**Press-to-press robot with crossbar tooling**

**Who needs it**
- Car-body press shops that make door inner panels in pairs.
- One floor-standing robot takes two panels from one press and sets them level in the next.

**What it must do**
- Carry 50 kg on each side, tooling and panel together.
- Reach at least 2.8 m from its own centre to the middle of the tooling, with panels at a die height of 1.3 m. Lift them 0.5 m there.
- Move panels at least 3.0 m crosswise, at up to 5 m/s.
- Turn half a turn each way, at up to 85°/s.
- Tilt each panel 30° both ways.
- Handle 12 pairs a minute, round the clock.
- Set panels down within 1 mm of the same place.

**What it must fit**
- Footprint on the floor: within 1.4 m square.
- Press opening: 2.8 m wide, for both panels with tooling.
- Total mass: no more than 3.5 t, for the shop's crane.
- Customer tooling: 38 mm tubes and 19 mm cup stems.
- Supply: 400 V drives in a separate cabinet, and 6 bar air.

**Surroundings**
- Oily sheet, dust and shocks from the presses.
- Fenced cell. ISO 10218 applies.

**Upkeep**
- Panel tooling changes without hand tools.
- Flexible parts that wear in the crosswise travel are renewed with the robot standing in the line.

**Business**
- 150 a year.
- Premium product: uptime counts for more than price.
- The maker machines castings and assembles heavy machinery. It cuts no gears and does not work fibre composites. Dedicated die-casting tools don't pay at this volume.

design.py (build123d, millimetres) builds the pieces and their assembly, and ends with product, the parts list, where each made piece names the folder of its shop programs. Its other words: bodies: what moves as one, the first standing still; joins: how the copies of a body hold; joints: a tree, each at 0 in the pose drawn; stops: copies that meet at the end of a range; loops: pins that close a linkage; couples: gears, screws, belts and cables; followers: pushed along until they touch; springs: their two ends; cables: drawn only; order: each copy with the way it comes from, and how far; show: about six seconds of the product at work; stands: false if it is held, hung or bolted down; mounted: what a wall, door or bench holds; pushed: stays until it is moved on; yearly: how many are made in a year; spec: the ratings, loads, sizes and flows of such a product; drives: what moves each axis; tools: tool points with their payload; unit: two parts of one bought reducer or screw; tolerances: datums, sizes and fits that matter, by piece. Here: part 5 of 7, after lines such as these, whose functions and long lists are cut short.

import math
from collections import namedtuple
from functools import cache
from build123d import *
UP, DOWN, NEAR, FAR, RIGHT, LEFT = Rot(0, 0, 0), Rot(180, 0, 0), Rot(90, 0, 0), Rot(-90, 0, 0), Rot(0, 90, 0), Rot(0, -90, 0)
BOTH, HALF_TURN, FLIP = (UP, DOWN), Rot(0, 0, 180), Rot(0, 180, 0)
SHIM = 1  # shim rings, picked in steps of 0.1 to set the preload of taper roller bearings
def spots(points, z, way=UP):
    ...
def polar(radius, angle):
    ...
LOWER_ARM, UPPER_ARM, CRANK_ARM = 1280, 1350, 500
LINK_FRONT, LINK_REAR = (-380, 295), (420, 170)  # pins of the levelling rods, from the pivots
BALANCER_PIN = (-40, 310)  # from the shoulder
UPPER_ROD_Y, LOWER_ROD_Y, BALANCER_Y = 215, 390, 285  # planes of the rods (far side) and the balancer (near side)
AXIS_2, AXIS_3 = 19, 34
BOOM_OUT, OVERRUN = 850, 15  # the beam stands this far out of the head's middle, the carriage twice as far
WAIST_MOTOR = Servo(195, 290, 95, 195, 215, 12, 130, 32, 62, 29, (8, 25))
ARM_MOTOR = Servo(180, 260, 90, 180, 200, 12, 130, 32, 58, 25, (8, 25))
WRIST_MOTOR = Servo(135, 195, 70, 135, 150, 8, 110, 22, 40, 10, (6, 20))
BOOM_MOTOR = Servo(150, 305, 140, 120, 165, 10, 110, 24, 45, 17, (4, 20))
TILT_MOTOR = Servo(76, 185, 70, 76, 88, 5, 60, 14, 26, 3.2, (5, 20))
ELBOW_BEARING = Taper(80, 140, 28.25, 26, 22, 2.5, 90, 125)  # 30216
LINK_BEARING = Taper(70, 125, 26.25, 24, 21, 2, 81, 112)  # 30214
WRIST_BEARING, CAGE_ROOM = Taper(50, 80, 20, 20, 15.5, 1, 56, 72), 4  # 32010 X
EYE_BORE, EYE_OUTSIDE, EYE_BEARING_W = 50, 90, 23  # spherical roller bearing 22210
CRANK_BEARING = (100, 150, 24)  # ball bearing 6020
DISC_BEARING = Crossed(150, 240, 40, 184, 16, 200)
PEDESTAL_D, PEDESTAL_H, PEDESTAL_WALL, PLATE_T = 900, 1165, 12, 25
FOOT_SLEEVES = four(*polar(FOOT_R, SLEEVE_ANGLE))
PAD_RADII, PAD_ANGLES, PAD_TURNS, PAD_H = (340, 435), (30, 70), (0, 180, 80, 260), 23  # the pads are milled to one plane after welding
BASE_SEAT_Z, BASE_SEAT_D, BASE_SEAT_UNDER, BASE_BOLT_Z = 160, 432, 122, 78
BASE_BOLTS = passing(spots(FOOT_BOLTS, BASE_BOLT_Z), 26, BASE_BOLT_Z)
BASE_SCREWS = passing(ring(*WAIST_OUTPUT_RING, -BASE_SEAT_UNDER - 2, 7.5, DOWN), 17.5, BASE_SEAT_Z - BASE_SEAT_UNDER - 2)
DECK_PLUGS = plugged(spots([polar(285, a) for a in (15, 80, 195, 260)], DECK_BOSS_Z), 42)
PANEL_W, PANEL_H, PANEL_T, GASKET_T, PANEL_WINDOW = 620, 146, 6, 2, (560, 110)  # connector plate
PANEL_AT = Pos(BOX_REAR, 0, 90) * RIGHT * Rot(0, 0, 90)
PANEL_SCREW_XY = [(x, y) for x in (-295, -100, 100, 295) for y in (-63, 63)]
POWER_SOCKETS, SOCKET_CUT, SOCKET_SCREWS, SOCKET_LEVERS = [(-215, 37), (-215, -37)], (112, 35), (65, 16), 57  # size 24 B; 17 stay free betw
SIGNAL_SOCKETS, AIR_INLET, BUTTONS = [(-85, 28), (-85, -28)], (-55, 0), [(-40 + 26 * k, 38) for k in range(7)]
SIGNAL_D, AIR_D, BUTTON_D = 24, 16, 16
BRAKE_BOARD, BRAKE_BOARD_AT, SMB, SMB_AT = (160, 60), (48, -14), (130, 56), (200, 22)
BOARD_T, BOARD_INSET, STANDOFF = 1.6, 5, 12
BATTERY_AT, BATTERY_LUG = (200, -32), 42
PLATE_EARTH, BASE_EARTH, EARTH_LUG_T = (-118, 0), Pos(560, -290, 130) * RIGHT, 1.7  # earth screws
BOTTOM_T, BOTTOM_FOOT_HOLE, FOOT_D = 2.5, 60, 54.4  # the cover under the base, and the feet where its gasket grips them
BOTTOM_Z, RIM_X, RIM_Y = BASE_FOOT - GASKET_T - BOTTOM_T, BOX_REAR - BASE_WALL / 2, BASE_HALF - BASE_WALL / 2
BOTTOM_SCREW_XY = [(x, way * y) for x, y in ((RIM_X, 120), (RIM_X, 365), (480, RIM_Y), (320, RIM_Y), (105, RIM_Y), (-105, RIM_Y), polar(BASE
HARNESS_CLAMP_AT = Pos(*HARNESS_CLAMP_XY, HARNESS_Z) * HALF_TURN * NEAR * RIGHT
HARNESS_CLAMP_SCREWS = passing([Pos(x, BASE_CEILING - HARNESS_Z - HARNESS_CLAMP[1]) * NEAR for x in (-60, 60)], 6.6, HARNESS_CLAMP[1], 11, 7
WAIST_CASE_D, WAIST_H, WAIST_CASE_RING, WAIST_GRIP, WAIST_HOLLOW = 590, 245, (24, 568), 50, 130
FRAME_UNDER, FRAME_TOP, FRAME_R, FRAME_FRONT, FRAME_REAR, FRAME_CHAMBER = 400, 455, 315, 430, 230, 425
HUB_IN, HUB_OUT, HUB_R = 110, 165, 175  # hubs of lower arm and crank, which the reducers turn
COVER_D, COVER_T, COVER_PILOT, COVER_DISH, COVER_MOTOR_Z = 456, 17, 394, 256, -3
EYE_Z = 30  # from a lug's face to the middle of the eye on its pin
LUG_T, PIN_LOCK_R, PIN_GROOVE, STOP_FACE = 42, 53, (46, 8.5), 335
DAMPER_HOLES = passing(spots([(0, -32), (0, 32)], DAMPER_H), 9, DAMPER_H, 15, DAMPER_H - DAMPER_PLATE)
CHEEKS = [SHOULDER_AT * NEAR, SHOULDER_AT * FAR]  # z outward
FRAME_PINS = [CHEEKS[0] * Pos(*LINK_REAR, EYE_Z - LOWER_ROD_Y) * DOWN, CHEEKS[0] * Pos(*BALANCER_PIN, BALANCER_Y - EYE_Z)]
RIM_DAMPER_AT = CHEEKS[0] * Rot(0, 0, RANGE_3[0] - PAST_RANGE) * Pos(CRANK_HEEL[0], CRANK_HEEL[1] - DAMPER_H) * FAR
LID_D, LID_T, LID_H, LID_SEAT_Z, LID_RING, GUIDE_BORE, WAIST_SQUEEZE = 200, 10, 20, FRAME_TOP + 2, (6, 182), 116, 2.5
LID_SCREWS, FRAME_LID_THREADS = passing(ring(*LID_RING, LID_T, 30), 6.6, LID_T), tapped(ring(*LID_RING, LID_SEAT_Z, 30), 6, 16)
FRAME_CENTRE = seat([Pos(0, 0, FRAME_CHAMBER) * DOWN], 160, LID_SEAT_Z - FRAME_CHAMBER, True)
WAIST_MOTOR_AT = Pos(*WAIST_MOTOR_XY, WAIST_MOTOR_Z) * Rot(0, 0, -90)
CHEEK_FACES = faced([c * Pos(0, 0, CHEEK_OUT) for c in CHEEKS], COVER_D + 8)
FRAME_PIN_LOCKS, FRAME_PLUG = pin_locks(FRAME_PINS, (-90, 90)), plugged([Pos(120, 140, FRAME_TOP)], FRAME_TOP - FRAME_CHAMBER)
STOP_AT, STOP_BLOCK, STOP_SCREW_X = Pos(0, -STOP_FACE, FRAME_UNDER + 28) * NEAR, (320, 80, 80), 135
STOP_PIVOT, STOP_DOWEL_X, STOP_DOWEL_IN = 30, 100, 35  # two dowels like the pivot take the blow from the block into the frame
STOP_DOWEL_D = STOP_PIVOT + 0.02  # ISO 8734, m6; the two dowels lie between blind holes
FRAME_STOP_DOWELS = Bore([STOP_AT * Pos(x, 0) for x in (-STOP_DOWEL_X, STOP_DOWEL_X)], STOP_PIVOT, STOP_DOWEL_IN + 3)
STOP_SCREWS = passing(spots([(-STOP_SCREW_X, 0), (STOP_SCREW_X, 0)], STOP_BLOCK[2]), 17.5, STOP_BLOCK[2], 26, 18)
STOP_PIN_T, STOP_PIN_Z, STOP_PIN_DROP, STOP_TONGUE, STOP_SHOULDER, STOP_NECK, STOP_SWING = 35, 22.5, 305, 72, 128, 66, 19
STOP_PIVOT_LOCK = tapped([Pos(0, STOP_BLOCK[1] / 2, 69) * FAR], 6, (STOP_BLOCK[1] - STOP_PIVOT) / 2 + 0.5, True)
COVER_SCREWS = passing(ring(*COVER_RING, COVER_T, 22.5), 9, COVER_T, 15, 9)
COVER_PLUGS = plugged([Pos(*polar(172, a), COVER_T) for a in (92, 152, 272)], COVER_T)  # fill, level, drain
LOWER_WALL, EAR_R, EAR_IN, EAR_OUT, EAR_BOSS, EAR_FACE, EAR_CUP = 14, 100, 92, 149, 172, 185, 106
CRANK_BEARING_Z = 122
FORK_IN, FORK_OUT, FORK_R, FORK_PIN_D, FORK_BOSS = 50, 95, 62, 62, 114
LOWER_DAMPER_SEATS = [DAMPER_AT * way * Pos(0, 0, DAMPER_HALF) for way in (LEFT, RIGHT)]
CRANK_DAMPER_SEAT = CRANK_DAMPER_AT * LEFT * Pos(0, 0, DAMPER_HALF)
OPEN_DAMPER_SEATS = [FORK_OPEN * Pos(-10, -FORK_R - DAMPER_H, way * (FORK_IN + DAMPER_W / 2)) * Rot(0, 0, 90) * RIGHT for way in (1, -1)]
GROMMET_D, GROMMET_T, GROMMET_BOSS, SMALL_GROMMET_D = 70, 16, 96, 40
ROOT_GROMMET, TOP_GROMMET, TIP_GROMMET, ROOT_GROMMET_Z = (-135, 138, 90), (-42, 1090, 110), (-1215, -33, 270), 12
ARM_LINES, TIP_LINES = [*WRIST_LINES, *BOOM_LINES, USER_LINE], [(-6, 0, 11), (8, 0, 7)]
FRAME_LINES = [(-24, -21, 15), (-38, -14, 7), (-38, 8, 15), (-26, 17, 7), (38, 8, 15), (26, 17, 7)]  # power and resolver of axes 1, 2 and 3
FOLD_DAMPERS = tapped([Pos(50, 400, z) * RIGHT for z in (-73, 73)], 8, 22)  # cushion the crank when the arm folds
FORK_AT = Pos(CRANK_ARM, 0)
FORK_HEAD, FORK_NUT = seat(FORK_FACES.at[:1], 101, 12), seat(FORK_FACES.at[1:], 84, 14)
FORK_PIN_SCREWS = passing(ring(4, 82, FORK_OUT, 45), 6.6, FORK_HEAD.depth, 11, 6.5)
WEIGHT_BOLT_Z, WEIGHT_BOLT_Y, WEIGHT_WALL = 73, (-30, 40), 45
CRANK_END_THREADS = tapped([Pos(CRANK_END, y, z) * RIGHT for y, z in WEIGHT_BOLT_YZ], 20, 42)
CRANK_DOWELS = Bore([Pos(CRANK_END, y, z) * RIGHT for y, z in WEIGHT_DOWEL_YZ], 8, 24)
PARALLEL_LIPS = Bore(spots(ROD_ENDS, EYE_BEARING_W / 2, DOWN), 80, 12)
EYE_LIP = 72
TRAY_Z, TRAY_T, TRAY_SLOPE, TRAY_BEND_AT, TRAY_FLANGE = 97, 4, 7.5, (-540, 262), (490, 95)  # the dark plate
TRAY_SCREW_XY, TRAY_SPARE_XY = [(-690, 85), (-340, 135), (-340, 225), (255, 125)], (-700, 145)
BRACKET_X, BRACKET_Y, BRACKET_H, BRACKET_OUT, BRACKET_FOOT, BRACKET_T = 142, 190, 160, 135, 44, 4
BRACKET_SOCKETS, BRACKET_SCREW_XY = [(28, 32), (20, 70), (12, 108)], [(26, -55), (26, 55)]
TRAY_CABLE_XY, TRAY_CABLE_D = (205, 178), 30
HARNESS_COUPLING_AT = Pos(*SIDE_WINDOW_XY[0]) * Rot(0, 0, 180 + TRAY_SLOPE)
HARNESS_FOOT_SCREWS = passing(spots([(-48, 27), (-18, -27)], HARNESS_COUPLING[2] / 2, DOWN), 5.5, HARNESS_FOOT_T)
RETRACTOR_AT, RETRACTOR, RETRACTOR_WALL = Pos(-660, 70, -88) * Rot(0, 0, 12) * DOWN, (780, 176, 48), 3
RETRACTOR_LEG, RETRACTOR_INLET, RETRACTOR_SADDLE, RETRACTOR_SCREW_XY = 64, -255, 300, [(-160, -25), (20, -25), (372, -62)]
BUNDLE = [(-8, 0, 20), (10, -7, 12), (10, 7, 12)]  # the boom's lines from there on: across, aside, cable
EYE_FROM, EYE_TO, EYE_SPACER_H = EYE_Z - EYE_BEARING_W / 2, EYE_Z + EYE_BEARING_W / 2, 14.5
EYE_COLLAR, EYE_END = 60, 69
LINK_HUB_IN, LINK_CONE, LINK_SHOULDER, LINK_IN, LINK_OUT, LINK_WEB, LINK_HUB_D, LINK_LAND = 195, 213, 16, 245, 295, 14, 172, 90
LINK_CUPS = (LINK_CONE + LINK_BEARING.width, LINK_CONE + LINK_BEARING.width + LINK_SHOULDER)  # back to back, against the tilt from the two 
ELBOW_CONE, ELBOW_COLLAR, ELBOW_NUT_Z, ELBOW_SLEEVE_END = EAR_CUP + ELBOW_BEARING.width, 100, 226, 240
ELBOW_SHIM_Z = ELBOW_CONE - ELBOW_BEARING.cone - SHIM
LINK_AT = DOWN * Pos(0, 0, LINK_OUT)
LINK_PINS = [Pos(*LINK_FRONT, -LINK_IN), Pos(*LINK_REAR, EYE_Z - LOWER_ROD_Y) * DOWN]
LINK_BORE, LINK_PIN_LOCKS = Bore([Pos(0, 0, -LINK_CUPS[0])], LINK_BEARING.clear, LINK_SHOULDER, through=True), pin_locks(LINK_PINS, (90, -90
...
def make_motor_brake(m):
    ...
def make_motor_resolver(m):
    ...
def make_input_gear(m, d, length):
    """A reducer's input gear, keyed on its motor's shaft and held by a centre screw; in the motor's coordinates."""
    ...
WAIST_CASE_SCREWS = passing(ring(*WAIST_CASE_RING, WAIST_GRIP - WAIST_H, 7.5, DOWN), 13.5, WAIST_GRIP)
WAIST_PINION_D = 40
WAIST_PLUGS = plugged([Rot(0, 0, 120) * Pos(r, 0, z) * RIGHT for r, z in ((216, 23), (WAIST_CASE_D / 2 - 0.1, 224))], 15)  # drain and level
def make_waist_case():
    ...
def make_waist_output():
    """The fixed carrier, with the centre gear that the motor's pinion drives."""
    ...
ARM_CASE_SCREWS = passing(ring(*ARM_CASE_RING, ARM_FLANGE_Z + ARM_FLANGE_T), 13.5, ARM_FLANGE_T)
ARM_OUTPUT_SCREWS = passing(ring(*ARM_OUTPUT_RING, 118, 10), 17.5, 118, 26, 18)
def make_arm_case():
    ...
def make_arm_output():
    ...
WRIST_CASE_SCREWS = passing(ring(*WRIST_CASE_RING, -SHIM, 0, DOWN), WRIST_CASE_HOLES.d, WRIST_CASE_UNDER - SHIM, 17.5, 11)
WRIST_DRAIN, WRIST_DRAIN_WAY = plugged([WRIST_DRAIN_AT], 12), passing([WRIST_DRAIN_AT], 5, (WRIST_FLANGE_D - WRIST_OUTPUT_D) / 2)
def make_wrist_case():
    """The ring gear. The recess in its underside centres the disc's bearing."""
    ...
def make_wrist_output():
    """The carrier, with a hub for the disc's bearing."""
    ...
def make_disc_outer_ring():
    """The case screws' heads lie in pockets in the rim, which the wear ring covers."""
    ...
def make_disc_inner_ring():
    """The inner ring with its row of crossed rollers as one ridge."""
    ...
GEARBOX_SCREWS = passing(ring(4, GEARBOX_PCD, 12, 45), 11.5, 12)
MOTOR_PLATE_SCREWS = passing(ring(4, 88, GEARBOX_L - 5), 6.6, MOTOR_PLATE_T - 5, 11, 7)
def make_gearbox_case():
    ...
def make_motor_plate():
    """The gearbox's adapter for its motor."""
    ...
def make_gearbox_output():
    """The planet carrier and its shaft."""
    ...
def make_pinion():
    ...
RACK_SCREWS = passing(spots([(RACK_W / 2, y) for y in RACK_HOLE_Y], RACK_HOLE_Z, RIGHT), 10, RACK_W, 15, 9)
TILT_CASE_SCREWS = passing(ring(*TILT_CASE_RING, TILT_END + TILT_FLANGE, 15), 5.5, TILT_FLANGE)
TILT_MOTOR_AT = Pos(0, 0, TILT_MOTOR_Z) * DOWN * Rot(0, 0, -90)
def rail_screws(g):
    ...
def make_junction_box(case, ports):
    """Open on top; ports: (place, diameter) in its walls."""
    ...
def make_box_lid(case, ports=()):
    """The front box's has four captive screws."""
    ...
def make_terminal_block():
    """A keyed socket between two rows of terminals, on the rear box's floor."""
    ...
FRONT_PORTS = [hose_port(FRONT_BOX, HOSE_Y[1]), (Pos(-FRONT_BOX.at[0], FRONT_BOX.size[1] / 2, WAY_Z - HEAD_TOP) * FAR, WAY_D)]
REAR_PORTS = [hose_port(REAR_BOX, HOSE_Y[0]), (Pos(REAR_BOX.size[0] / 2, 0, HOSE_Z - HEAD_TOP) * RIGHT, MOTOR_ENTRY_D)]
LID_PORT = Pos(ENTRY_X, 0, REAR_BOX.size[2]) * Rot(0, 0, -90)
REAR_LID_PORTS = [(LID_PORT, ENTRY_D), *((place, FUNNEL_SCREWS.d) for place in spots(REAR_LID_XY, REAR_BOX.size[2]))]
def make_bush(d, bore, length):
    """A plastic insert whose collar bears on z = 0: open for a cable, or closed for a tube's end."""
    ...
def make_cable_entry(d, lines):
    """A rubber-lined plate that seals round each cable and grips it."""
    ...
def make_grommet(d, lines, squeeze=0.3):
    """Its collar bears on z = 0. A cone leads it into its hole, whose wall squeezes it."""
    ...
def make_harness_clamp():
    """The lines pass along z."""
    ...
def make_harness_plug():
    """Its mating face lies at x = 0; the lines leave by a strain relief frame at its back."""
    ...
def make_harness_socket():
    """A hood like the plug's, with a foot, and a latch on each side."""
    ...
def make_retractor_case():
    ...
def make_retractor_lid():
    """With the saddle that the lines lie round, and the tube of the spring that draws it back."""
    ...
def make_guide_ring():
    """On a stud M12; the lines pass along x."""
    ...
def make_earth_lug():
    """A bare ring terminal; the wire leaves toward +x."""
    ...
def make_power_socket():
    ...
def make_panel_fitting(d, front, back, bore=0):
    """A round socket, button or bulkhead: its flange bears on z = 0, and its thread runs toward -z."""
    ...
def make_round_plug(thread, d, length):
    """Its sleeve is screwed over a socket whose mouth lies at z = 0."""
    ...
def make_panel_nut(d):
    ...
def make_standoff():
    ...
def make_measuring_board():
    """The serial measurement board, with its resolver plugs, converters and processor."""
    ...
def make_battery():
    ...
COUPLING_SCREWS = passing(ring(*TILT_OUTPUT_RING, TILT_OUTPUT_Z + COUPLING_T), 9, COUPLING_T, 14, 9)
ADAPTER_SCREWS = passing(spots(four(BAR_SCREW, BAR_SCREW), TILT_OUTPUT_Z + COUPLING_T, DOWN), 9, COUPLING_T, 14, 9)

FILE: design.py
def make_cup_holder():
    """A ball joint with its centre at the origin: a socket for the stem, G1/4 for the cup below, and a push-in port for the vacuum tube."""
    stem = Rot(-STEM_SPLAY, 0, 0)
    with BuildPart() as holder:
        Sphere(15)
        extrude(circle(26, 8, on=stem), 32)
        extrude(circle(24, -6), 6 - HOLDER_H)
        extrude(circle(11, on=RIGHT), 23, both=True)  # the screw that locks the ball
        extrude(circle(STEM_D - 0.08, BALL_AT - STEM_Z[1], on=stem), 30, mode=Mode.SUBTRACT)
        extrude(circle(4, -15, on=stem * Pos(0, 0, BALL_AT - HOLDER_PIN_Z) * RIGHT), 30, mode=Mode.SUBTRACT)
        extrude(circle(13, on=HOLDER_PORT), -14)
        extrude(circle(6, on=HOLDER_PORT), -HOLDER_PORT.position.Y - 2, mode=Mode.SUBTRACT)
        extrude(circle(13.16, -HOLDER_H), 11, mode=Mode.SUBTRACT)
        extrude(circle(6.5, -HOLDER_H), HOLDER_H - 9, mode=Mode.SUBTRACT)
    return holder.part


def make_suction_cup():
    r = CUP_D / 2
    with BuildPart() as cup:
        revolve(half_section([(3, 9), (6.58, 9), (6.58, 0), (14, 0), (r - 2, -7, 3), (r - 2, -14, 3), (r - 7, -19), (r - 1, -25, 2), (r - 7, -32), (r, 1.5 - CUP_H), (r, -CUP_H), (r - 3, -CUP_H), (r - 10, -32), (r - 10, -12), (3, -10)]), Axis.Z)
    return cup.part


def door_form(drop):
    """All that lies under a door inner panel's upper face."""
    steps = lambda z, inset: outline([(235 + inset, -470 + inset, 200 + 0.5 * inset), (895 - 0.6 * inset, -470 + inset, 40), (895 - 0.6 * inset, 560 - inset, 40), (235 + inset, 500 - inset, 80)], z - drop)
    with BuildPart() as form:
        extrude(oblong(150, 1300, -650, 650, -85 - drop), -40)
        loft([steps(-86, 0), steps(-52, 20)], ruled=True)
        loft([steps(-53, 38), steps(0, 68)], ruled=True)
        extrude(outline([(730, -100), (1300, -100), (1300, 212), (1080, 82, 900), (880, -18, 200), (730, -90)], -640, Pos(0, 0, -drop) * NEAR), 1280)  # the window frame leans inward
        extrude(circle(200, 1 - drop, (545, 75)), -13, taper=45, mode=Mode.SUBTRACT)  # the loudspeaker's seat
        extrude(circle(56, 1 - drop, (440, -235)), -8, taper=45, mode=Mode.SUBTRACT)  # a dimple
        extrude(slot(620, 52, 1 - drop, Pos(745, 10) * Rot(0, 0, 90)), -13, taper=45, mode=Mode.SUBTRACT)  # a stiffening bead
    return form.part


@cache
def make_right_panel():
    """The workpiece; its top face lies at z = 0."""
    with BuildPart() as panel:
        extrude(outline(DOOR_OUTLINE, -95), 320)
        add(door_form(0), mode=Mode.INTERSECT)
        add(door_form(PANEL_SHEET), mode=Mode.SUBTRACT)
        for corners in (DOOR_WINDOW, DOOR_APERTURE):
            extrude(outline(corners, -95), 320, mode=Mode.SUBTRACT)
        for xy, d in DOOR_HOLES:
            extrude(circle(d, -95, xy), 320, mode=Mode.SUBTRACT)
    return panel.part


def make_left_panel():
    with BuildPart() as panel:
        add(mirror(make_right_panel(), Plane.YZ, mode=Mode.PRIVATE))
    return panel.part


# ================================================================ where everything sits
BASE = Pos(0, 0, PEDESTAL_H + PAD_H)
WAIST = BASE * Pos(0, 0, BASE_SEAT_Z)
SHOULDER = BASE * CHEEKS[0]
LOWER, CRANK = SHOULDER * Rot(0, 0, AXIS_2), SHOULDER * Rot(0, 0, AXIS_3)
ELBOW = SHOULDER * Pos(*ELBOW_XY)
UPPER = ELBOW * Rot(0, 0, AXIS_3)
WRIST = UPPER * Pos(-UPPER_ARM, 0) * Rot(0, 0, -AXIS_3)
TURN = WRIST * WRIST_REDUCER_AT
TOOL = TURN * Pos(0, 0, -DISC_T)
PARALLEL = CRANK * FORK_AT * Rot(0, 0, AXIS_2 - AXIS_3)
UPPER_ROD = ELBOW * Pos(*LINK_FRONT, -UPPER_ROD_Y) * Rot(0, 0, AXIS_3 + 90)
LOWER_ROD = SHOULDER * Pos(*LINK_REAR, -LOWER_ROD_Y) * Rot(0, 0, AXIS_2)
BALANCER = SHOULDER * Pos(*BALANCER_PIN, BALANCER_Y) * Rot(0, 0, BALANCER_LEAN)
CYLINDER = BALANCER * FAR
CONNECTORS = BASE * PANEL_AT * Pos(0, 0, GASKET_T)
STOP = BASE * STOP_AT
LID = BASE * Pos(0, 0, LID_SEAT_Z + GASKET_T)
TRAY = UPPER * Pos(0, 0, TRAY_Z)
BRACKET = TRAY * Pos(BRACKET_X, BRACKET_Y, TRAY_T)
BEAM = TOOL * Pos(0, -BOOM_OUT, BEAM_Z)
CARRIAGE = TOOL * Pos(0, -2 * BOOM_OUT, CARRIAGE_TOP)
GEARBOX = TOOL * DRIVE_AT * Pos(0, 0, DRIVE_FACE)
RACK = BEAM * Pos(RACK_X, 0, RACK_SEAT)
FRONT_BOX_AT, REAR_BOX_AT = (TOOL * Pos(*case.at, HEAD_TOP) for case in (FRONT_BOX, REAR_BOX))
RETRACTOR_ON = UPPER * RETRACTOR_AT
HARNESS_COUPLING_ON, TRUMPET, FUNNEL = UPPER * HARNESS_COUPLING_AT, WRIST * TRUMPET_AT, REAR_BOX_AT * Pos(0, 0, REAR_BOX.size[2])
BRAKE_BOARD_ON, SMB_ON = (CONNECTORS * Pos(*xy, -STANDOFF) * DOWN for xy in (BRAKE_BOARD_AT, SMB_AT))
BATTERY_ON = CONNECTORS * Pos(*BATTERY_AT) * DOWN


def each(frames, places):
    return [frame * place for frame in frames for place in places]


def lifted(places, z, way=UP):
    return [place * Pos(0, 0, z) * way for place in places]


def seated(frames, holes, lift=0):
    """Where the screws of these holes bear."""
    return lifted(each(frames, holes.at), lift - holes.sink)


REDUCERS, ARM_OUTPUTS = lifted(each([BASE], CHEEKS), HUB_OUT), lifted([LOWER, CRANK * DOWN], HUB_OUT)  # near: axis 2; far: axis 3
COVERS = [BASE * face * turn for face, turn in zip(CHEEK_FACES.at, (UP, HALF_TURN))]  # both with their level plug above the axis
ELBOW_SIDES, WRIST_SIDES, FORKS = each([UPPER], BOTH), each([WRIST], BOTH), each([CRANK, UPPER], [FORK_AT])
ROD_PINS = [ELBOW * LINK_PINS[0], WRIST * HORN_PIN[0], BASE * FRAME_PINS[0], ELBOW * LINK_PINS[1], BASE * FRAME_PINS[1]]
EYE_PINS = [*ROD_PINS, UPPER * Pos(0, 0, BALANCER_Y - EYE_Z)]  # two each for the upper rod, the lower rod and the balancer
PIN_LOCKS = [ELBOW * LINK_PIN_LOCKS.at[0], WRIST * HORN_PIN_LOCK.at[0], BASE * FRAME_PIN_LOCKS.at[0], ELBOW * LINK_PIN_LOCKS.at[1], BASE * FRAME_PIN_LOCKS.at[1]]
EYE_BEARINGS = lifted(EYE_PINS, EYE_Z) + lifted(FORKS, 0, DOWN)
LINK_BEARINGS = each([ELBOW * DOWN], [Pos(0, 0, LINK_CUPS[0]) * DOWN, Pos(0, 0, LINK_CUPS[1])])
WRIST_BEARINGS = lifted(WRIST_SIDES, WRIST_CUP) + lifted(WRIST_SIDES, WRIST_PAIR_END, DOWN)
DAMPERS = each([LOWER], LOWER_DAMPER_SEATS) + [CRANK * CRANK_DAMPER_SEAT, BASE * RIM_DAMPER_AT] + each([LOWER], OPEN_DAMPER_SEATS)
GROMMETS = [*each([LOWER], LOWER_GROMMETS), UPPER * heading(*TIP_GROMMET)]
ENDS, RAILS = each([BEAM], BEAM_ENDS), each([BEAM], RAIL_SEATS)
LUGS = each(ENDS, [Pos(x, 0, -AXLE_IN) * Plane.YZ.location for x in (-LUG_X, LUG_X)])
AXLES = lifted(ENDS, -AXLE_IN, RIGHT)
HEAD_ABSORBERS, CARRIAGE_ABSORBERS = ([BEAM * Pos(ABSORBER_X, 0, z) * end for end in BEAM_ENDS] for z in (ABSORBER_Y, -ABSORBER_Y))
IDLERS, CHAIN_WHEEL = lifted(AXLES, BELT_X), AXLES[0] * Pos(0, 0, CHAIN_X)
CLAMPS = [TOOL * Pos(BELT_X, 0, HEAD_CLAMP_Z), CARRIAGE * Pos(BELT_X, 0, CARRIAGE_CLAMP_Z) * DOWN]
MIDDLE_PLATE = CLAMPS[1] * Pos(0, 0, -CLAMP_H - MIDDLE_PLATE_T)
CHAIN_BRACKETS = [TOOL * HEAD_BRACKET_AT, CARRIAGE * CARRIAGE_BRACKET_AT]
TILTS = [TOOL * Pos(0, -2 * BOOM_OUT, TILT_Z) * turn * RIGHT for turn in (UP, HALF_TURN)]  # right, left
BARS = lifted(TILTS, BAR_FROM)
YOKES = each(BARS, [Pos(0, 0, -YOKE_T), Pos(0, 0, BAR_L)])
SWIVEL_PLACES = [(way, Pos(0, way * TOOL_TUBE_Y, z) * Rot(0, 0, way * STEM_SPLAY)) for way in (-1, 1) for z in CUP_Z]
SWIVELS = each(TILTS, [place * BOTH[way > 0] for way, place in SWIVEL_PLACES])
HOLDERS = each(TILTS, [place * Pos(BALL_AT, 0) * Rot(0, 0, -way * STEM_SPLAY) * LEFT * Rot(0, 0, 90 + 90 * way) for way, place in SWIVEL_PLACES])
EJECTORS = each(BARS, [Pos(BAR_SIDE / 2, 0, EJECTOR_Z) * RIGHT])
DOORS = TOOL * Pos(0, -2 * BOOM_OUT, TILT_Z - polar(BALL_AT, STEM_SPLAY)[0] - HOLDER_H - CUP_H)
SIGNAL_PLACES = each([CONNECTORS], spots(SIGNAL_SOCKETS, PANEL_T)) + [BRACKET * Pos(0, y, z) * LEFT for y, z in BRACKET_SOCKETS]
EARTHS = [CONNECTORS * PANEL_EARTH_THREAD.at[0] * Rot(0, 0, 90), BASE * BASE_EARTH]
SMALL_FITTINGS = each([CONNECTORS], spots([AIR_INLET, *BUTTONS], PANEL_T))
MOTORS = {
    "Waist": (WAIST_MOTOR, [BASE * WAIST_MOTOR_AT]),
    "Arm": (ARM_MOTOR, lifted(COVERS, COVER_MOTOR_Z, HALF_TURN)),
    "Wrist": (WRIST_MOTOR, [TURN * Pos(0, 0, WRIST_MOTOR_Z) * Rot(0, 0, -90)]),
    "Boom": (BOOM_MOTOR, [GEARBOX * Pos(0, 0, GEARBOX_L)]),
    "Tilt": (TILT_MOTOR, each(TILTS, [TILT_MOTOR_AT])),
}
MOTOR_PARTS = {"housing": 0.2, "cover": 0.05, "stator": 0.4, "front bearing": 0.012, "rear bearing": 0.012, "brake": 0.116, "resolver": 0.01, "rotor": 0.2}  # shares of the mass


def motor_set(name, length):
    m, places = MOTORS[name]
    return m.screw, length, seated(places, motor_screws(m))


# Socket head screws: thread, length, places.
SCREWS = {
    "Waist output screw": (16, 70, seated([BASE], BASE_SCREWS)),
    "Waist case screw": (12, 70, seated([WAIST], WAIST_CASE_SCREWS)),
    "Waist motor screw": motor_set("Waist", 40),
    "Stop block screw": (16, 90, seated([STOP], STOP_SCREWS)),
    "Bottom cover screw": (6, 16, each([BASE], spots(BOTTOM_SCREW_XY, BOTTOM_Z, DOWN))),
    "Harness clamp screw": (6, 60, seated([BASE * HARNESS_CLAMP_AT], HARNESS_CLAMP_SCREWS)),

    "Waist lid screw": (6, 25, seated([LID], LID_SCREWS)),
    "Harness socket screw": (5, 16, seated([HARNESS_COUPLING_ON], HARNESS_FOOT_SCREWS)),
    "Trumpet screw": (8, 30, seated([TRUMPET], TRUMPET_SCREWS, 1.6)),
    "Funnel screw": (5, 50, seated([FUNNEL], FUNNEL_SCREWS)),
    **{f"{name} gear screw": (*m.centre, each(places, [centre_seat(m)])) for name, (m, places) in MOTORS.items()},
    "Damper screw": (8, 20, seated(DAMPERS, DAMPER_HOLES)),
    "Fork pin screw": (6, 16, seated(FORKS, FORK_PIN_SCREWS)),
    "Retractor screw": (8, 16, each([RETRACTOR_ON], spots(RETRACTOR_SCREW_XY, RETRACTOR_WALL))),
    "Connector plate screw": (6, 20, each([CONNECTORS], spots(PANEL_SCREW_XY, PANEL_T))),
    "Socket screw": (4, 10, each([CONNECTORS], spots(SOCKET_SCREW_XY, PANEL_T + 5))),
    "Board screw": (3, 6, each([CONNECTORS], spots(STANDOFF_XY, -STANDOFF - BOARD_T, DOWN))),
    "Battery screw": (4, 8, each([CONNECTORS], spots(BATTERY_SCREW_XY, -3, DOWN))),
    "Earth screw": (5, 8, lifted(EARTHS, EARTH_LUG_T + 1)),
    "Arm case screw": (12, 45, seated(REDUCERS, ARM_CASE_SCREWS)),
    "Arm output screw": (16, 130, seated(ARM_OUTPUTS, ARM_OUTPUT_SCREWS)),
    "Gear cover screw": (8, 20, seated(COVERS, COVER_SCREWS)),
    "Arm motor screw": motor_set("Arm", 35),
    "Counterweight screw": (20, 80, lifted(each([CRANK], CRANK_END_THREADS.at), WEIGHT_WALL)),
    "Cable plate screw": (8, 16, each([TRAY], spots(TRAY_SCREW_XY, TRAY_T))),
    "Bracket screw": (4, 8, each([BRACKET], spots(BRACKET_SCREW_XY, BRACKET_T))),
    "Link cap screw": (6, 16, seated([ELBOW * LINK_AT], LINK_CAP_SCREWS)),
    "Wrist cap screw": (6, 16, seated(lifted(WRIST_SIDES, WRIST_HUB_OUT), WRIST_CAP_SCREWS)),
    "Wrist case screw": (10, 60, seated([TURN], WRIST_CASE_SCREWS)),
    "Disc screw": (10, 25, seated([TOOL], DISC_SCREWS)),
    "Wrist motor screw": motor_set("Wrist", 25),
    "Flange screw": (12, 30, seated([TOOL], FLANGE_SCREWS)),
    "Head screw": (10, 45, seated([TOOL], HEAD_SCREWS)),
    "Gearbox screw": (10, 30, seated([GEARBOX], GEARBOX_SCREWS)),
    "Motor plate screw": (6, 16, seated([GEARBOX], MOTOR_PLATE_SCREWS)),
    "Boom motor screw": motor_set("Boom", 30),
    "Box screw": (6, 16, seated([TOOL], HEAD_BOX_THREADS, 4)),
    "Head rail screw": (8, 30, seated(RAILS[:2], rail_screws(HEAD_GUIDE))),
    "Rail screw": (5, 20, seated(RAILS[2:], rail_screws(CARRIAGE_GUIDE))),
    "Rack screw": (8, 30, seated([RACK], RACK_SCREWS)),
    "End plate screw": (12, 50, seated(ENDS, END_SCREWS)),
    "Lug screw": (8, 45, seated(ENDS, END_LUG_SCREWS)),
    "Draw screw": (DRAW_SCREW, 120, seated(ENDS, END_DRAW_SCREWS)),
    "Head block screw": (8, 35, seated([TOOL], HEAD_BLOCK_SCREWS)),
    "Block screw": (5, 40, seated([CARRIAGE], CARRIAGE_BLOCK_SCREWS)),
    "Clamp plate screw": (5, 25, seated(CLAMPS[:1], CLAMP_HOLES)),
    "Middle plate screw": (5, 30, seated(CLAMPS[1:], CLAMP_HOLES)),
    "Belt clamp screw": (10, 60, seated([TOOL], HEAD_CLAMP_SCREWS) + seated([CARRIAGE], CARRIAGE_CLAMP_SCREWS)),
    "Chain bracket screw": (5, 16, seated(CHAIN_BRACKETS, CHAIN_BRACKET_SCREWS)),
    "Cable clamp screw": (5, 12, seated([CARRIAGE], CLIP_THREADS, 4)),
    "Carriage side screw": (10, 30, seated(TILTS, SIDE_SCREWS)),
    "Tilt housing screw": (8, 25, seated(TILTS, SIDE_TILT_SCREWS)),
    "Tilt motor screw": motor_set("Tilt", 20),
    "Tilt case screw": (5, 30, seated(TILTS, TILT_CASE_SCREWS)),
    "Coupling screw": (8, 25, seated(TILTS, COUPLING_SCREWS)),
    "Adapter screw": (8, 45, seated(TILTS, ADAPTER_SCREWS)),
    "Yoke screw": (8, 35, seated(YOKES[1::2], YOKE_SCREWS)),
    "Yoke pinch screw": (6, 30, seated(YOKES, YOKE_PINCH)),
    "Swivel pinch screw": (6, 30, seated(SWIVELS, SWIVEL_PINCH)),
    "Ejector screw": (5, 16, seated(BARS, BAR_EJECTOR_THREADS, 8)),
}
# The places of every piece that has several copies.
AT = {
    **{name: places for name, (_, _, places) in SCREWS.items()},
    **{f"{name} motor {part}": places for name, (_, places) in MOTORS.items() for part in MOTOR_PARTS},
    **{f"{name} input gear": places for name, (_, places) in MOTORS.items()},
    "Pedestal pad": [Pos(0, 0, PEDESTAL_H) * Rot(0, 0, turn) for turn in PAD_TURNS],
    "Guide sleeve": spots(FOOT_SLEEVES[::2], PEDESTAL_H),
    "Base washer": seated([BASE], BASE_BOLTS),
    "Base bolt": seated([BASE], BASE_BOLTS, 4),
    "Deck plug": seated([BASE], DECK_PLUGS),
    "Power socket": each([CONNECTORS], spots(POWER_SOCKETS, PANEL_T)),
    "Signal socket": SIGNAL_PLACES,
    "Signal socket nut": lifted(SIGNAL_PLACES[:2], -PANEL_T, DOWN) + lifted(SIGNAL_PLACES[2:], -BRACKET_T, DOWN),
    "Air inlet": SMALL_FITTINGS[:1],
    "Brake button": SMALL_FITTINGS[1:],
    "Panel nut": lifted(SMALL_FITTINGS, -PANEL_T, DOWN),
    "Standoff": each([CONNECTORS], spots(STANDOFF_XY, 0, DOWN)),
    "Earth lug": EARTHS,
    "Earth washer": lifted(EARTHS, EARTH_LUG_T),
    "Motor O-ring": lifted(MOTORS["Waist"][1] + MOTORS["Arm"][1], 1.2),
    "Arm reducer case": REDUCERS,
    "Arm reducer output": ARM_OUTPUTS,
    "Arm reducer seal": lifted(REDUCERS, 20, DOWN),
    "Arm reducer O-ring": lifted(REDUCERS, 82),
    "Cover O-ring": lifted(COVERS, -1),
    "Gear cover": COVERS,
    "Oil plug": seated(COVERS, COVER_PLUGS) + seated([BASE], FRAME_PLUG) + seated([WAIST], WAIST_PLUGS) + seated([WRIST], WRIST_PLUGS) + seated([WRIST], WRIST_LEVEL) + seated([TURN], WRIST_DRAIN),
    "Pivot set screw": seated([STOP], STOP_PIVOT_LOCK, 16 - (STOP_BLOCK[1] - STOP_PIVOT) / 2),
    "Stop dowel": seated([BASE], FRAME_STOP_DOWELS, -STOP_DOWEL_IN),
    "Damper": DAMPERS,
    "Fold buffer": each([LOWER], FOLD_DAMPERS.at),
    "Grommet": [place * way * Pos(0, 0, GROMMET_T / 2) for place, way in zip(GROMMETS, (FLIP, UP))],
    "Tip grommet": lifted(GROMMETS[2:], GROMMET_T / 2),
    "Guide ring": each([WRIST], RING_THREADS.at),
    "Trumpet washer": seated([TRUMPET], TRUMPET_SCREWS),
    "Tilt motor plug": each(MOTORS["Tilt"][1], motor_glands(TILT_MOTOR)),
    "Way bush": [FRONT_BOX_AT * FRONT_PORTS[1][0], CARRIAGE * CARRIAGE_WAY.at[0]],
    "Counterweight dowel": seated([CRANK], CRANK_DOWELS, -20),
    "Elbow cup": lifted(ELBOW_SIDES, EAR_CUP),
    "Elbow cone": lifted(ELBOW_SIDES, EAR_CUP),
    "Elbow seal": lifted(ELBOW_SIDES, EAR_FACE - 14),
    "Elbow inner seal": lifted(ELBOW_SIDES, EAR_CUP - CAGE_ROOM, DOWN),
    "Elbow spacer": ELBOW_SIDES,
    "Elbow shim": lifted(ELBOW_SIDES, ELBOW_SHIM_Z),
    "Fork pin": FORKS,
    "Fork sleeve": FORKS,
    "Fork seal": lifted(FORKS, -EYE_BEARING_W / 2 - 2, DOWN),
    "Fork lip seal": lifted(FORKS, EYE_BEARING_W / 2 + 2),
    "Fork nut": lifted(FORKS, FORK_NUT.depth - FORK_OUT, DOWN),
    "Link cup": LINK_BEARINGS,
    "Link cone": LINK_BEARINGS,
    "Rod pin": ROD_PINS,
    "Pin set screw": lifted(PIN_LOCKS, PIN_GROOVE[0] / 2 + 16 - PIN_LOCK_R),
    "Rod eye": [UPPER_ROD, UPPER_ROD * Pos(0, UPPER_ARM) * DOWN, LOWER_ROD * FLIP, LOWER_ROD * Pos(0, LOWER_ARM) * DOWN],
    "Balancer eye": [BALANCER, BALANCER * Pos(0, BALANCER_L) * HALF_TURN],
    "Eye outer ring": EYE_BEARINGS,
    "Eye inner ring": EYE_BEARINGS,
    "Eye seal": lifted(EYE_PINS, EYE_TO + 1),
    "Eye lip seal": lifted(EYE_PINS, EYE_FROM - 1.5, DOWN),
    "Eye spacer": lifted(EYE_PINS, EYE_TO),
    "Eye nut": lifted(EYE_PINS, EYE_TO + EYE_SPACER_H),
    "Eye cap": lifted(EYE_PINS, EYE_TO + EYE_SPACER_H),
    "Wrist shaft": WRIST_SIDES,
    "Wrist seal": lifted(WRIST_SIDES, WRIST_CUP - CAGE_ROOM, DOWN),
    "Wrist shim": lifted(WRIST_SIDES, WRIST_CUP - SHIM) + lifted(WRIST_SIDES, WRIST_PAIR_END),
    "Wrist cup": WRIST_BEARINGS,
    "Wrist cone": WRIST_BEARINGS,
    "Wrist spacer": lifted(WRIST_SIDES, WRIST_PAIR_END),
    "Wrist nut": lifted(WRIST_SIDES, WRIST_PAIR_END + CAGE_ROOM),
    "Wrist cap": lifted(WRIST_SIDES, WRIST_HUB_OUT),
    "Adapter dowel": seated([TOOL], HEAD_DOWELS, -15),
    "Head rail": RAILS[:2],
    "Rail": RAILS[2:],
    "Head block": each(RAILS[:2], [Pos(0, BOOM_OUT - HEAD_GUIDE.y) * HALF_TURN, Pos(0, BOOM_OUT + HEAD_GUIDE.y)]),
    "Guide block": each(RAILS[2:], [Pos(0, -BOOM_OUT - CARRIAGE_GUIDE.y) * HALF_TURN, Pos(0, CARRIAGE_GUIDE.y - BOOM_OUT)]),
    "End plate": [ENDS[0], ENDS[1] * Pos(0, 0, END_T) * DOWN],
    "Axle lug": LUGS,
    "Axle": AXLES,
    "Circlip": each(AXLES[:1], CIRCLIP_SEATS) + each(AXLES[1:], CIRCLIP_SEATS[:2]),
    "Shock absorber": HEAD_ABSORBERS,
    "Absorber nut": each(HEAD_ABSORBERS, [Pos(0, 0, END_T), DOWN]),
    "Carriage absorber": CARRIAGE_ABSORBERS,
    "Carriage absorber nut": each(CARRIAGE_ABSORBERS, [Pos(0, 0, END_T), DOWN]),
    "Chain bracket": CHAIN_BRACKETS,
    "Cable clamp": each([CARRIAGE], CLIP_THREADS.at),
    "Carriage dowel": seated([CARRIAGE], CARRIAGE_DOWELS, -15),
    "Belt idler hub": IDLERS,
    "Belt idler wheel": IDLERS,
    "Belt clamp": CLAMPS,
    "Clamp plate": lifted([CLAMPS[0] * Pos(0, 0, -CLAMP_H), MIDDLE_PLATE], -CLAMP_PLATE_T),
    **{name: TILTS for name in ("Carriage side", "Tilt housing", "Tilt reducer case", "Tilt reducer output", "Coupling master", "Coupling adapter")},
    "Crossbar": BARS,
    "Tube yoke": YOKES,
    "Tool tube": each(TILTS, [Pos(0, -TOOL_TUBE_Y), Pos(0, TOOL_TUBE_Y)]),
    "Tube plug": each(TILTS, [Pos(0, y, z) * way for y in (-TOOL_TUBE_Y, TOOL_TUBE_Y) for z, way in zip(TOOL_TUBE_Z, (DOWN, UP))]),
    "Swivel clamp": SWIVELS,
    "Cup stem": lifted(SWIVELS, 0, RIGHT),
    "Stem set screw": seated(SWIVELS, SWIVEL_SET_SCREW, 6 - (SWIVEL_W - STEM_D) / 2),
    "Cup holder": HOLDERS,
    "Holder pin": lifted(each(lifted(SWIVELS, 0, RIGHT), STEM_PIN_HOLE.at), -STEM_D / 2 - 13),
    "Suction cup": lifted(HOLDERS, -HOLDER_H),
    "Ejector": EJECTORS,
}


def placed(name, piece):
    return [place * piece for place in AT[name]]


def screws(name):
    return placed(name, make_cap_screw(*SCREWS[name][:2]))


if __name__ == "__main__":
    assembly = Compound(children=[
        Pos(0, 0, 0) * make_floor_flange(),  # Floor flange-1
        Pos(0, 0, PLATE_T) * make_pedestal_shell(),  # Pedestal shell-1
        Pos(0, 0, PEDESTAL_H - PLATE_T) * make_pedestal_top(),  # Pedestal top-1
        *placed("Pedestal pad", make_pedestal_pad()),  # Pedestal pad
        *placed("Guide sleeve", make_guide_sleeve()),  # Guide sleeve
        BASE * make_base(),  # Base-1
        *placed("Deck plug", make_set_screw(10, 8)),  # Deck plug
        BASE * HARNESS_CLAMP_AT * make_harness_clamp(),  # Harness clamp-1
        *screws("Harness clamp screw"),  # Harness clamp screw
        BASE * Pos(0, 0, BOTTOM_Z + BOTTOM_T) * make_bottom_gasket(),  # Bottom gasket-1
        BASE * Pos(0, 0, BOTTOM_Z) * make_bottom_cover(),  # Bottom cover-1
        *screws("Bottom cover screw"),  # Bottom cover screw
        *placed("Base washer", sleeve(44, 25, 0, 4)),  # Base washer
        *placed("Base bolt", make_hex_bolt(24, 110)),  # Base bolt
        BASE * PANEL_AT * make_connector_gasket(),  # Connector gasket-1
        CONNECTORS * make_connector_plate(),  # Connector plate-1
        *screws("Connector plate screw"),  # Connector plate screw
        *placed("Power socket", make_power_socket()),  # Power socket
        *screws("Socket screw"),  # Socket screw
        *placed("Signal socket", make_panel_fitting(SIGNAL_D, 22, 16)),  # Signal socket
        *placed("Signal socket nut", make_panel_nut(SIGNAL_D)),  # Signal socket nut
        *placed("Air inlet", make_panel_fitting(AIR_D, 22, 20, 9)),  # Air inlet
        *placed("Brake button", make_panel_fitting(BUTTON_D, 6, 26)),  # Brake button
        *placed("Panel nut", make_panel_nut(BUTTON_D)),  # Panel nut
        *placed("Standoff", make_standoff()),  # Standoff
        BRAKE_BOARD_ON * make_brake_board(),  # Brake board-1
        SMB_ON * make_measuring_board(),  # Measuring board-1
        *screws("Board screw"),  # Board screw
        BATTERY_ON * make_battery(),  # Battery-1
        *screws("Battery screw"),  # Battery screw
        *placed("Earth lug", make_earth_lug()),  # Earth lug
        *placed("Earth washer", sleeve(10, 5.3, 0, 1)),  # Earth washer
        *screws("Earth screw"),  # Earth screw
        WAIST * make_waist_output(),  # Waist reducer output-1
        WAIST * make_waist_case(),  # Waist reducer case-1
        *placed("Waist input gear", make_input_gear(WAIST_MOTOR, WAIST_PINION_D, 32)),  # Waist input gear
        *screws("Waist gear screw"),  # Waist gear screw
        WAIST * Pos(0, 0, 1.2) * make_o_ring(281, 3),  # Waist lower O-ring-1
        WAIST * Pos(0, 0, WAIST_H - 1.2) * make_o_ring(541, 3),  # Waist upper O-ring-1
        WAIST * make_cable_guide(),  # Cable guide-1
        BASE * Pos(0, 0, FRAME_TOP - 14) * make_seal(WAIST_HOLLOW, FRAME_CENTRE.d, 12),  # Waist seal-1
        *screws("Waist output screw"),  # Waist output screw
        *screws("Waist case screw"),  # Waist case screw
        BASE * make_frame(),  # Frame-1
        LID * Pos(0, 0, -GASKET_T) * make_lid_gasket(),  # Lid gasket-1
        LID * make_waist_lid(),  # Waist lid-1
        *screws("Waist lid screw"),  # Waist lid screw
        LID * Pos(0, 0, LID_H) * Rot(0, 0, 90) * make_grommet(GUIDE_BORE, FRAME_LINES + ARM_LINES, WAIST_SQUEEZE),  # Waist grommet-1
        *placed("Waist motor housing", make_motor_housing(WAIST_MOTOR)),  # Waist motor housing
        *placed("Waist motor cover", make_motor_cover(WAIST_MOTOR)),  # Waist motor cover
        *placed("Waist motor stator", make_motor_stator(WAIST_MOTOR)),  # Waist motor stator
        *placed("Waist motor front bearing", make_motor_bearings(WAIST_MOTOR, False)),  # Waist motor front bearing
        *placed("Waist motor rear bearing", make_motor_bearings(WAIST_MOTOR, True)),  # Waist motor rear bearing

        *placed("Waist motor brake", make_motor_brake(WAIST_MOTOR)),  # Waist motor brake
        *placed("Waist motor resolver", make_motor_resolver(WAIST_MOTOR)),  # Waist motor resolver
        *placed("Waist motor rotor", make_motor_rotor(WAIST_MOTOR)),  # Waist motor rotor
        *screws("Waist motor screw"),  # Waist motor screw
        *placed("Motor O-ring", make_o_ring(ARM_MOTOR.pilot + 5, 3)),  # Motor O-ring
        STOP * make_stop_block(),  # Stop block-1
        STOP * Pos(0, 0, STOP_PIN_Z) * make_stop_pin(),  # Stop pin-1
        STOP * make_dowel(STOP_DOWEL_D, STOP_BLOCK[2]),  # Stop pivot-1
        *placed("Pivot set screw", make_set_screw(6, 16)),  # Pivot set screw
        *placed("Stop dowel", make_dowel(STOP_DOWEL_D, STOP_BLOCK[2])),  # Stop dowel
        *screws("Stop block screw"),  # Stop block screw
        *placed("Arm reducer case", make_arm_case()),  # Arm reducer case
        *placed("Arm reducer output", make_arm_output()),  # Arm reducer output
        *placed("Arm input gear", make_input_gear(ARM_MOTOR, 41, 30)),  # Arm input gear
        *screws("Arm gear screw"),  # Arm gear screw
        *placed("Arm reducer seal", make_seal(290, 320, 12)),  # Arm reducer seal
        *placed("Arm reducer O-ring", make_o_ring(335, 3)),  # Arm reducer O-ring
        *screws("Arm case screw"),  # Arm case screw
        *screws("Arm output screw"),  # Arm output screw
        *placed("Cover O-ring", make_o_ring(COVER_PILOT, 2.5)),  # Cover O-ring
        *placed("Gear cover", make_gear_cover()),  # Gear cover
        *screws("Gear cover screw"),  # Gear cover screw
        *placed("Oil plug", make_set_screw(10, 8)),  # Oil plug
        *placed("Arm motor housing", make_motor_housing(ARM_MOTOR)),  # Arm motor housing
        *placed("Arm motor cover", make_motor_cover(ARM_MOTOR)),  # Arm motor cover
        *placed("Arm motor stator", make_motor_stator(ARM_MOTOR)),  # Arm motor stator
        *placed("Arm motor front bearing", make_motor_bearings(ARM_MOTOR, False)),  # Arm motor front bearing
        *placed("Arm motor rear bearing", make_motor_bearings(ARM_MOTOR, True)),  # Arm motor rear bearing
        *placed("Arm motor brake", make_motor_brake(ARM_MOTOR)),  # Arm motor brake
        *placed("Arm motor resolver", make_motor_resolver(ARM_MOTOR)),  # Arm motor resolver
        *placed("Arm motor rotor", make_motor_rotor(ARM_MOTOR)),  # Arm motor rotor
        *screws("Arm motor screw"),  # Arm motor screw
        LOWER * make_lower_arm(),  # Lower arm-1
        *placed("Damper", make_damper()),  # Damper
        *screws("Damper screw"),  # Damper screw
        *placed("Fold buffer", make_buffer(44, 20, 18)),  # Fold buffer
        *placed("Grommet", make_grommet(GROMMET_D, ARM_LINES)),  # Grommet
        *placed("Tip grommet", make_grommet(SMALL_GROMMET_D, TIP_LINES)),  # Tip grommet
        LOWER * Pos(0, 0, CRANK_BEARING_Z) * make_ball_ring(*CRANK_BEARING, False),  # Crank bearing outer ring-1
        CRANK * Pos(0, 0, CRANK_BEARING_Z) * make_ball_ring(*CRANK_BEARING, True),  # Crank bearing inner ring-1
        CRANK * make_crank(),  # Crank-1
        *placed("Counterweight dowel", make_dowel(8, 40)),  # Counterweight dowel
        CRANK * make_counterweight(),  # Counterweight-1
        *screws("Counterweight screw"),  # Counterweight screw
        PARALLEL * make_parallel_rod(),  # Parallel rod-1
        *placed("Fork pin", make_fork_pin()),  # Fork pin
        *screws("Fork pin screw"),  # Fork pin screw
        *placed("Fork sleeve", make_fork_sleeve()),  # Fork sleeve
        *placed("Fork seal", make_seal(FORK_PIN_D, EYE_OUTSIDE, 10)),  # Fork seal
        *placed("Fork lip seal", make_seal(FORK_PIN_D, PARALLEL_LIPS.d, 10)),  # Fork lip seal
        *placed("Fork nut", make_lock_nut(10)),  # Fork nut
        UPPER * make_upper_arm(),  # Upper arm-1
        *placed("Elbow cup", make_taper_cup(ELBOW_BEARING)),  # Elbow cup
        *placed("Elbow cone", make_taper_cone(ELBOW_BEARING)),  # Elbow cone
        *placed("Elbow seal", make_seal(ELBOW_COLLAR, ELBOW_BEARING.outside, 12)),  # Elbow seal
        *placed("Elbow inner seal", make_seal(ELBOW_BEARING.small, ELBOW_BEARING.clear, 10)),  # Elbow inner seal
        *placed("Elbow shim", sleeve(ELBOW_BEARING.small, ELBOW_BEARING.bore + 0.1, 0, SHIM)),  # Elbow shim
        *placed("Elbow spacer", make_elbow_spacer()),  # Elbow spacer
        UPPER * make_elbow_shaft(),  # Elbow shaft-1
        UPPER * make_elbow_sleeve(),  # Elbow sleeve-1
        UPPER * Pos(0, 0, ELBOW_NUT_Z) * make_lock_nut(15),  # Elbow nut-1
        HARNESS_COUPLING_ON * make_harness_socket(),  # Harness socket-1
        HARNESS_COUPLING_ON * make_harness_plug(),  # Harness plug-1
        *screws("Harness socket screw"),  # Harness socket screw
        RETRACTOR_ON * make_retractor_case(),  # Retractor case-1
        RETRACTOR_ON * make_retractor_lid(),  # Retractor lid-1
        *screws("Retractor screw"),  # Retractor screw
        *placed("Guide ring", make_guide_ring()),  # Guide ring
        TRUMPET * make_cable_trumpet(),  # Cable trumpet-1
        *placed("Trumpet washer", sleeve(16, 8.4, 0, 1.6)),  # Trumpet washer
        *screws("Trumpet screw"),  # Trumpet screw
        TURN * make_wear_ring(),  # Wear ring-1
        TRAY * make_cable_plate(),  # Cable plate-1
        *screws("Cable plate screw"),  # Cable plate screw
        TRAY * Pos(*TRAY_CABLE_XY, TRAY_T) * make_bush(TRAY_CABLE_D, 24, 8),  # Cable bush-1
        BRACKET * make_socket_bracket(),  # Socket bracket-1
        *screws("Bracket screw"),  # Bracket screw
        ELBOW * make_link(),  # Link-1
        ELBOW * Pos(0, 0, 2 - LINK_CONE) * make_seal(LINK_LAND, LINK_BEARING.outside, 12),  # Link seal-1
        *placed("Link cup", make_taper_cup(LINK_BEARING)),  # Link cup
        *placed("Link cone", make_taper_cone(LINK_BEARING)),  # Link cone
        ELBOW * DOWN * Pos(0, 0, LINK_CUPS[1] + LINK_BEARING.width) * make_lock_nut(14),  # Link nut-1
        ELBOW * LINK_AT * make_link_cap(),  # Link cap-1
        *screws("Link cap screw"),  # Link cap screw
        *placed("Rod pin", make_rod_pin()),  # Rod pin
        *placed("Pin set screw", make_set_screw(8, 16)),  # Pin set screw
        *placed("Rod eye", make_rod_eye()),  # Rod eye
        UPPER_ROD * FAR * make_upper_rod_tube(),  # Upper rod tube-1
        LOWER_ROD * FAR * make_lower_rod_tube(),  # Lower rod tube-1
        *placed("Eye outer ring", make_eye_outer_ring()),  # Eye outer ring
        *placed("Eye inner ring", make_eye_inner_ring()),  # Eye inner ring
        *placed("Eye seal", make_seal(EYE_COLLAR, EYE_OUTSIDE, 8)),  # Eye seal
        *placed("Eye lip seal", make_seal(EYE_COLLAR, EYE_LIP, 8)),  # Eye lip seal
        *placed("Eye spacer", make_eye_spacer()),  # Eye spacer
        *placed("Eye nut", make_lock_nut(10)),  # Eye nut
        *placed("Eye cap", make_eye_cap()),  # Eye cap
        *placed("Balancer eye", make_balancer_eye()),  # Balancer eye
        CYLINDER * make_balancer_bottom(),  # Balancer bottom-1
        CYLINDER * Pos(0, 0, BALANCER_BOTTOM.outside[-1][1]) * make_hex_bolt(24, 75),  # Balancer bolt-1
        CYLINDER * make_balancer_tube(),  # Balancer tube-1
        CYLINDER * make_balancer_cap(),  # Balancer cap-1
        CYLINDER * make_spring_guide(),  # Spring guide-1
        CYLINDER * Pos(0, 0, BALANCER_TOP - 31) * sleeve(44, BALANCER_ROD_D, 0, 30),  # Balancer bush-1
        CYLINDER * make_balancer_rod(),  # Balancer rod-1
        CYLINDER * make_spring_seat(),  # Spring seat-1
        CYLINDER * Pos(0, 0, SPRING_FROM) * make_outer_spring(),  # Outer spring-1
        CYLINDER * Pos(0, 0, SPRING_FROM) * make_inner_spring(),  # Inner spring-1
        WRIST * make_wrist_housing(),  # Wrist housing-1
        *placed("Wrist shaft", make_wrist_shaft()),  # Wrist shaft
        *placed("Wrist seal", make_seal(WRIST_BEARING.small, WRIST_BEARING.clear, 8)),  # Wrist seal
        *placed("Wrist cup", make_taper_cup(WRIST_BEARING)),  # Wrist cup
        *placed("Wrist cone", make_taper_cone(WRIST_BEARING)),  # Wrist cone
        *placed("Wrist shim", sleeve(WRIST_BEARING.outside - 0.1, WRIST_BEARING.clear, 0, SHIM)),  # Wrist shim
        *placed("Wrist spacer", sleeve(WRIST_BEARING.small, WRIST_BEARING.bore + 0.1, 0, CAGE_ROOM)),  # Wrist spacer
        *placed("Wrist nut", make_lock_nut(10)),  # Wrist nut
        *placed("Wrist cap", make_wrist_cap()),  # Wrist cap
        *screws("Wrist cap screw"),  # Wrist cap screw
        TURN * make_wrist_case(),  # Wrist reducer case-1
        TURN * make_wrist_output(),  # Wrist reducer output-1
        *placed("Wrist input gear", make_input_gear(WRIST_MOTOR, 25, 20)),  # Wrist input gear
        *screws("Wrist gear screw"),  # Wrist gear screw
        TURN * Pos(0, 0, 74) * make_o_ring(185, 3),  # Wrist reducer O-ring-1
        TURN * make_disc_outer_ring(),  # Disc bearing outer ring-1
        TURN * make_disc_inner_ring(),  # Disc bearing inner ring-1
        *screws("Wrist case screw"),  # Wrist case screw
        *placed("Wrist motor housing", make_motor_housing(WRIST_MOTOR)),  # Wrist motor housing
        *placed("Wrist motor cover", make_motor_cover(WRIST_MOTOR)),  # Wrist motor cover
        *placed("Wrist motor stator", make_motor_stator(WRIST_MOTOR)),  # Wrist motor stator
        *placed("Wrist motor front bearing", make_motor_bearings(WRIST_MOTOR, False)),  # Wrist motor front bearing
        *placed("Wrist motor rear bearing", make_motor_bearings(WRIST_MOTOR, True)),  # Wrist motor rear bearing
        *placed("Wrist motor brake", make_motor_brake(WRIST_MOTOR)),  # Wrist motor brake
        *placed("Wrist motor resolver", make_motor_resolver(WRIST_MOTOR)),  # Wrist motor resolver
        *placed("Wrist motor rotor", make_motor_rotor(WRIST_MOTOR)),  # Wrist motor rotor
        *screws("Wrist motor screw"),  # Wrist motor screw
        MOTORS["Wrist"][1][0] * Pos(0, 0, 1.2) * make_o_ring(WRIST_MOTOR.pilot + 5, 3),  # Wrist motor O-ring-1
        TURN * Pos(0, 0, 1.2) * make_o_ring(DISC_O_RING, 3),  # Disc O-ring-1
        TURN * sleeve(WRIST_OUTPUT_D, DISC_BEARING.bore + 0.1, 0, SHIM),  # Disc shim-1
        TOOL * make_turning_disc(),  # Turning disc-1
        *screws("Disc screw"),  # Disc screw
        TOOL * FLANGE_DOWEL.at[0] * Pos(0, 0, -10) * make_dowel(10, 30),  # Head dowel-1
        TOOL * make_boom_adapter(),  # Boom adapter-1
        *screws("Flange screw"),  # Flange screw
        *placed("Adapter dowel", make_dowel(10, 30)),  # Adapter dowel
        TOOL * make_head(),  # Head-1
        *screws("Head screw"),  # Head screw
        GEARBOX * make_gearbox_case(),  # Boom gearbox case-1
        GEARBOX * make_gearbox_output(),  # Boom gearbox output-1
        *placed("Boom input gear", make_input_gear(BOOM_MOTOR, 15, 22)),  # Boom input gear
        *screws("Boom gear screw"),  # Boom gear screw
        *screws("Gearbox screw"),  # Gearbox screw
        TOOL * MESH_SCREW_AT * make_set_screw(8, 10),  # Mesh set screw-1
        GEARBOX * make_motor_plate(),  # Motor plate-1
        *screws("Motor plate screw"),  # Motor plate screw
        TOOL * DRIVE_AT * make_pinion(),  # Pinion-1
        *placed("Boom motor housing", make_motor_housing(BOOM_MOTOR)),  # Boom motor housing
        *placed("Boom motor cover", make_motor_cover(BOOM_MOTOR)),  # Boom motor cover
        *placed("Boom motor stator", make_motor_stator(BOOM_MOTOR)),  # Boom motor stator
        *placed("Boom motor front bearing", make_motor_bearings(BOOM_MOTOR, False)),  # Boom motor front bearing
        *placed("Boom motor rear bearing", make_motor_bearings(BOOM_MOTOR, True)),  # Boom motor rear bearing
        *placed("Boom motor brake", make_motor_brake(BOOM_MOTOR)),  # Boom motor brake
        *placed("Boom motor resolver", make_motor_resolver(BOOM_MOTOR)),  # Boom motor resolver
        *placed("Boom motor rotor", make_motor_rotor(BOOM_MOTOR)),  # Boom motor rotor
        *screws("Boom motor screw"),  # Boom motor screw
        FRONT_BOX_AT * make_junction_box(FRONT_BOX, FRONT_PORTS),  # Front box-1
        FRONT_BOX_AT * make_box_lid(FRONT_BOX),  # Front box lid-1
        REAR_BOX_AT * make_junction_box(REAR_BOX, REAR_PORTS),  # Rear box-1
        REAR_BOX_AT * make_terminal_block(),  # Terminal block-1
        REAR_BOX_AT * make_box_lid(REAR_BOX, REAR_LID_PORTS),  # Rear box lid-1
        REAR_BOX_AT * LID_PORT * make_cable_entry(ENTRY_D, BUNDLE),  # Cable entry-1
        REAR_BOX_AT * Pos(ENTRY_X, 0, BOOM_SOCKET_Z) * make_round_plug(BOOM_SOCKET_D, *BOOM_PLUG),  # Boom plug-1
        FUNNEL * make_cable_funnel(),  # Cable funnel-1
        *screws("Funnel screw"),  # Funnel screw
        REAR_BOX_AT * REAR_PORTS[1][0] * make_cable_entry(MOTOR_ENTRY_D, MOTOR_LINES),  # Motor cable entry-1
        *placed("Way bush", make_bush(WAY_D, WAY_BORE, CARRIAGE_SKIN)),  # Way bush
        *screws("Box screw"),  # Box screw
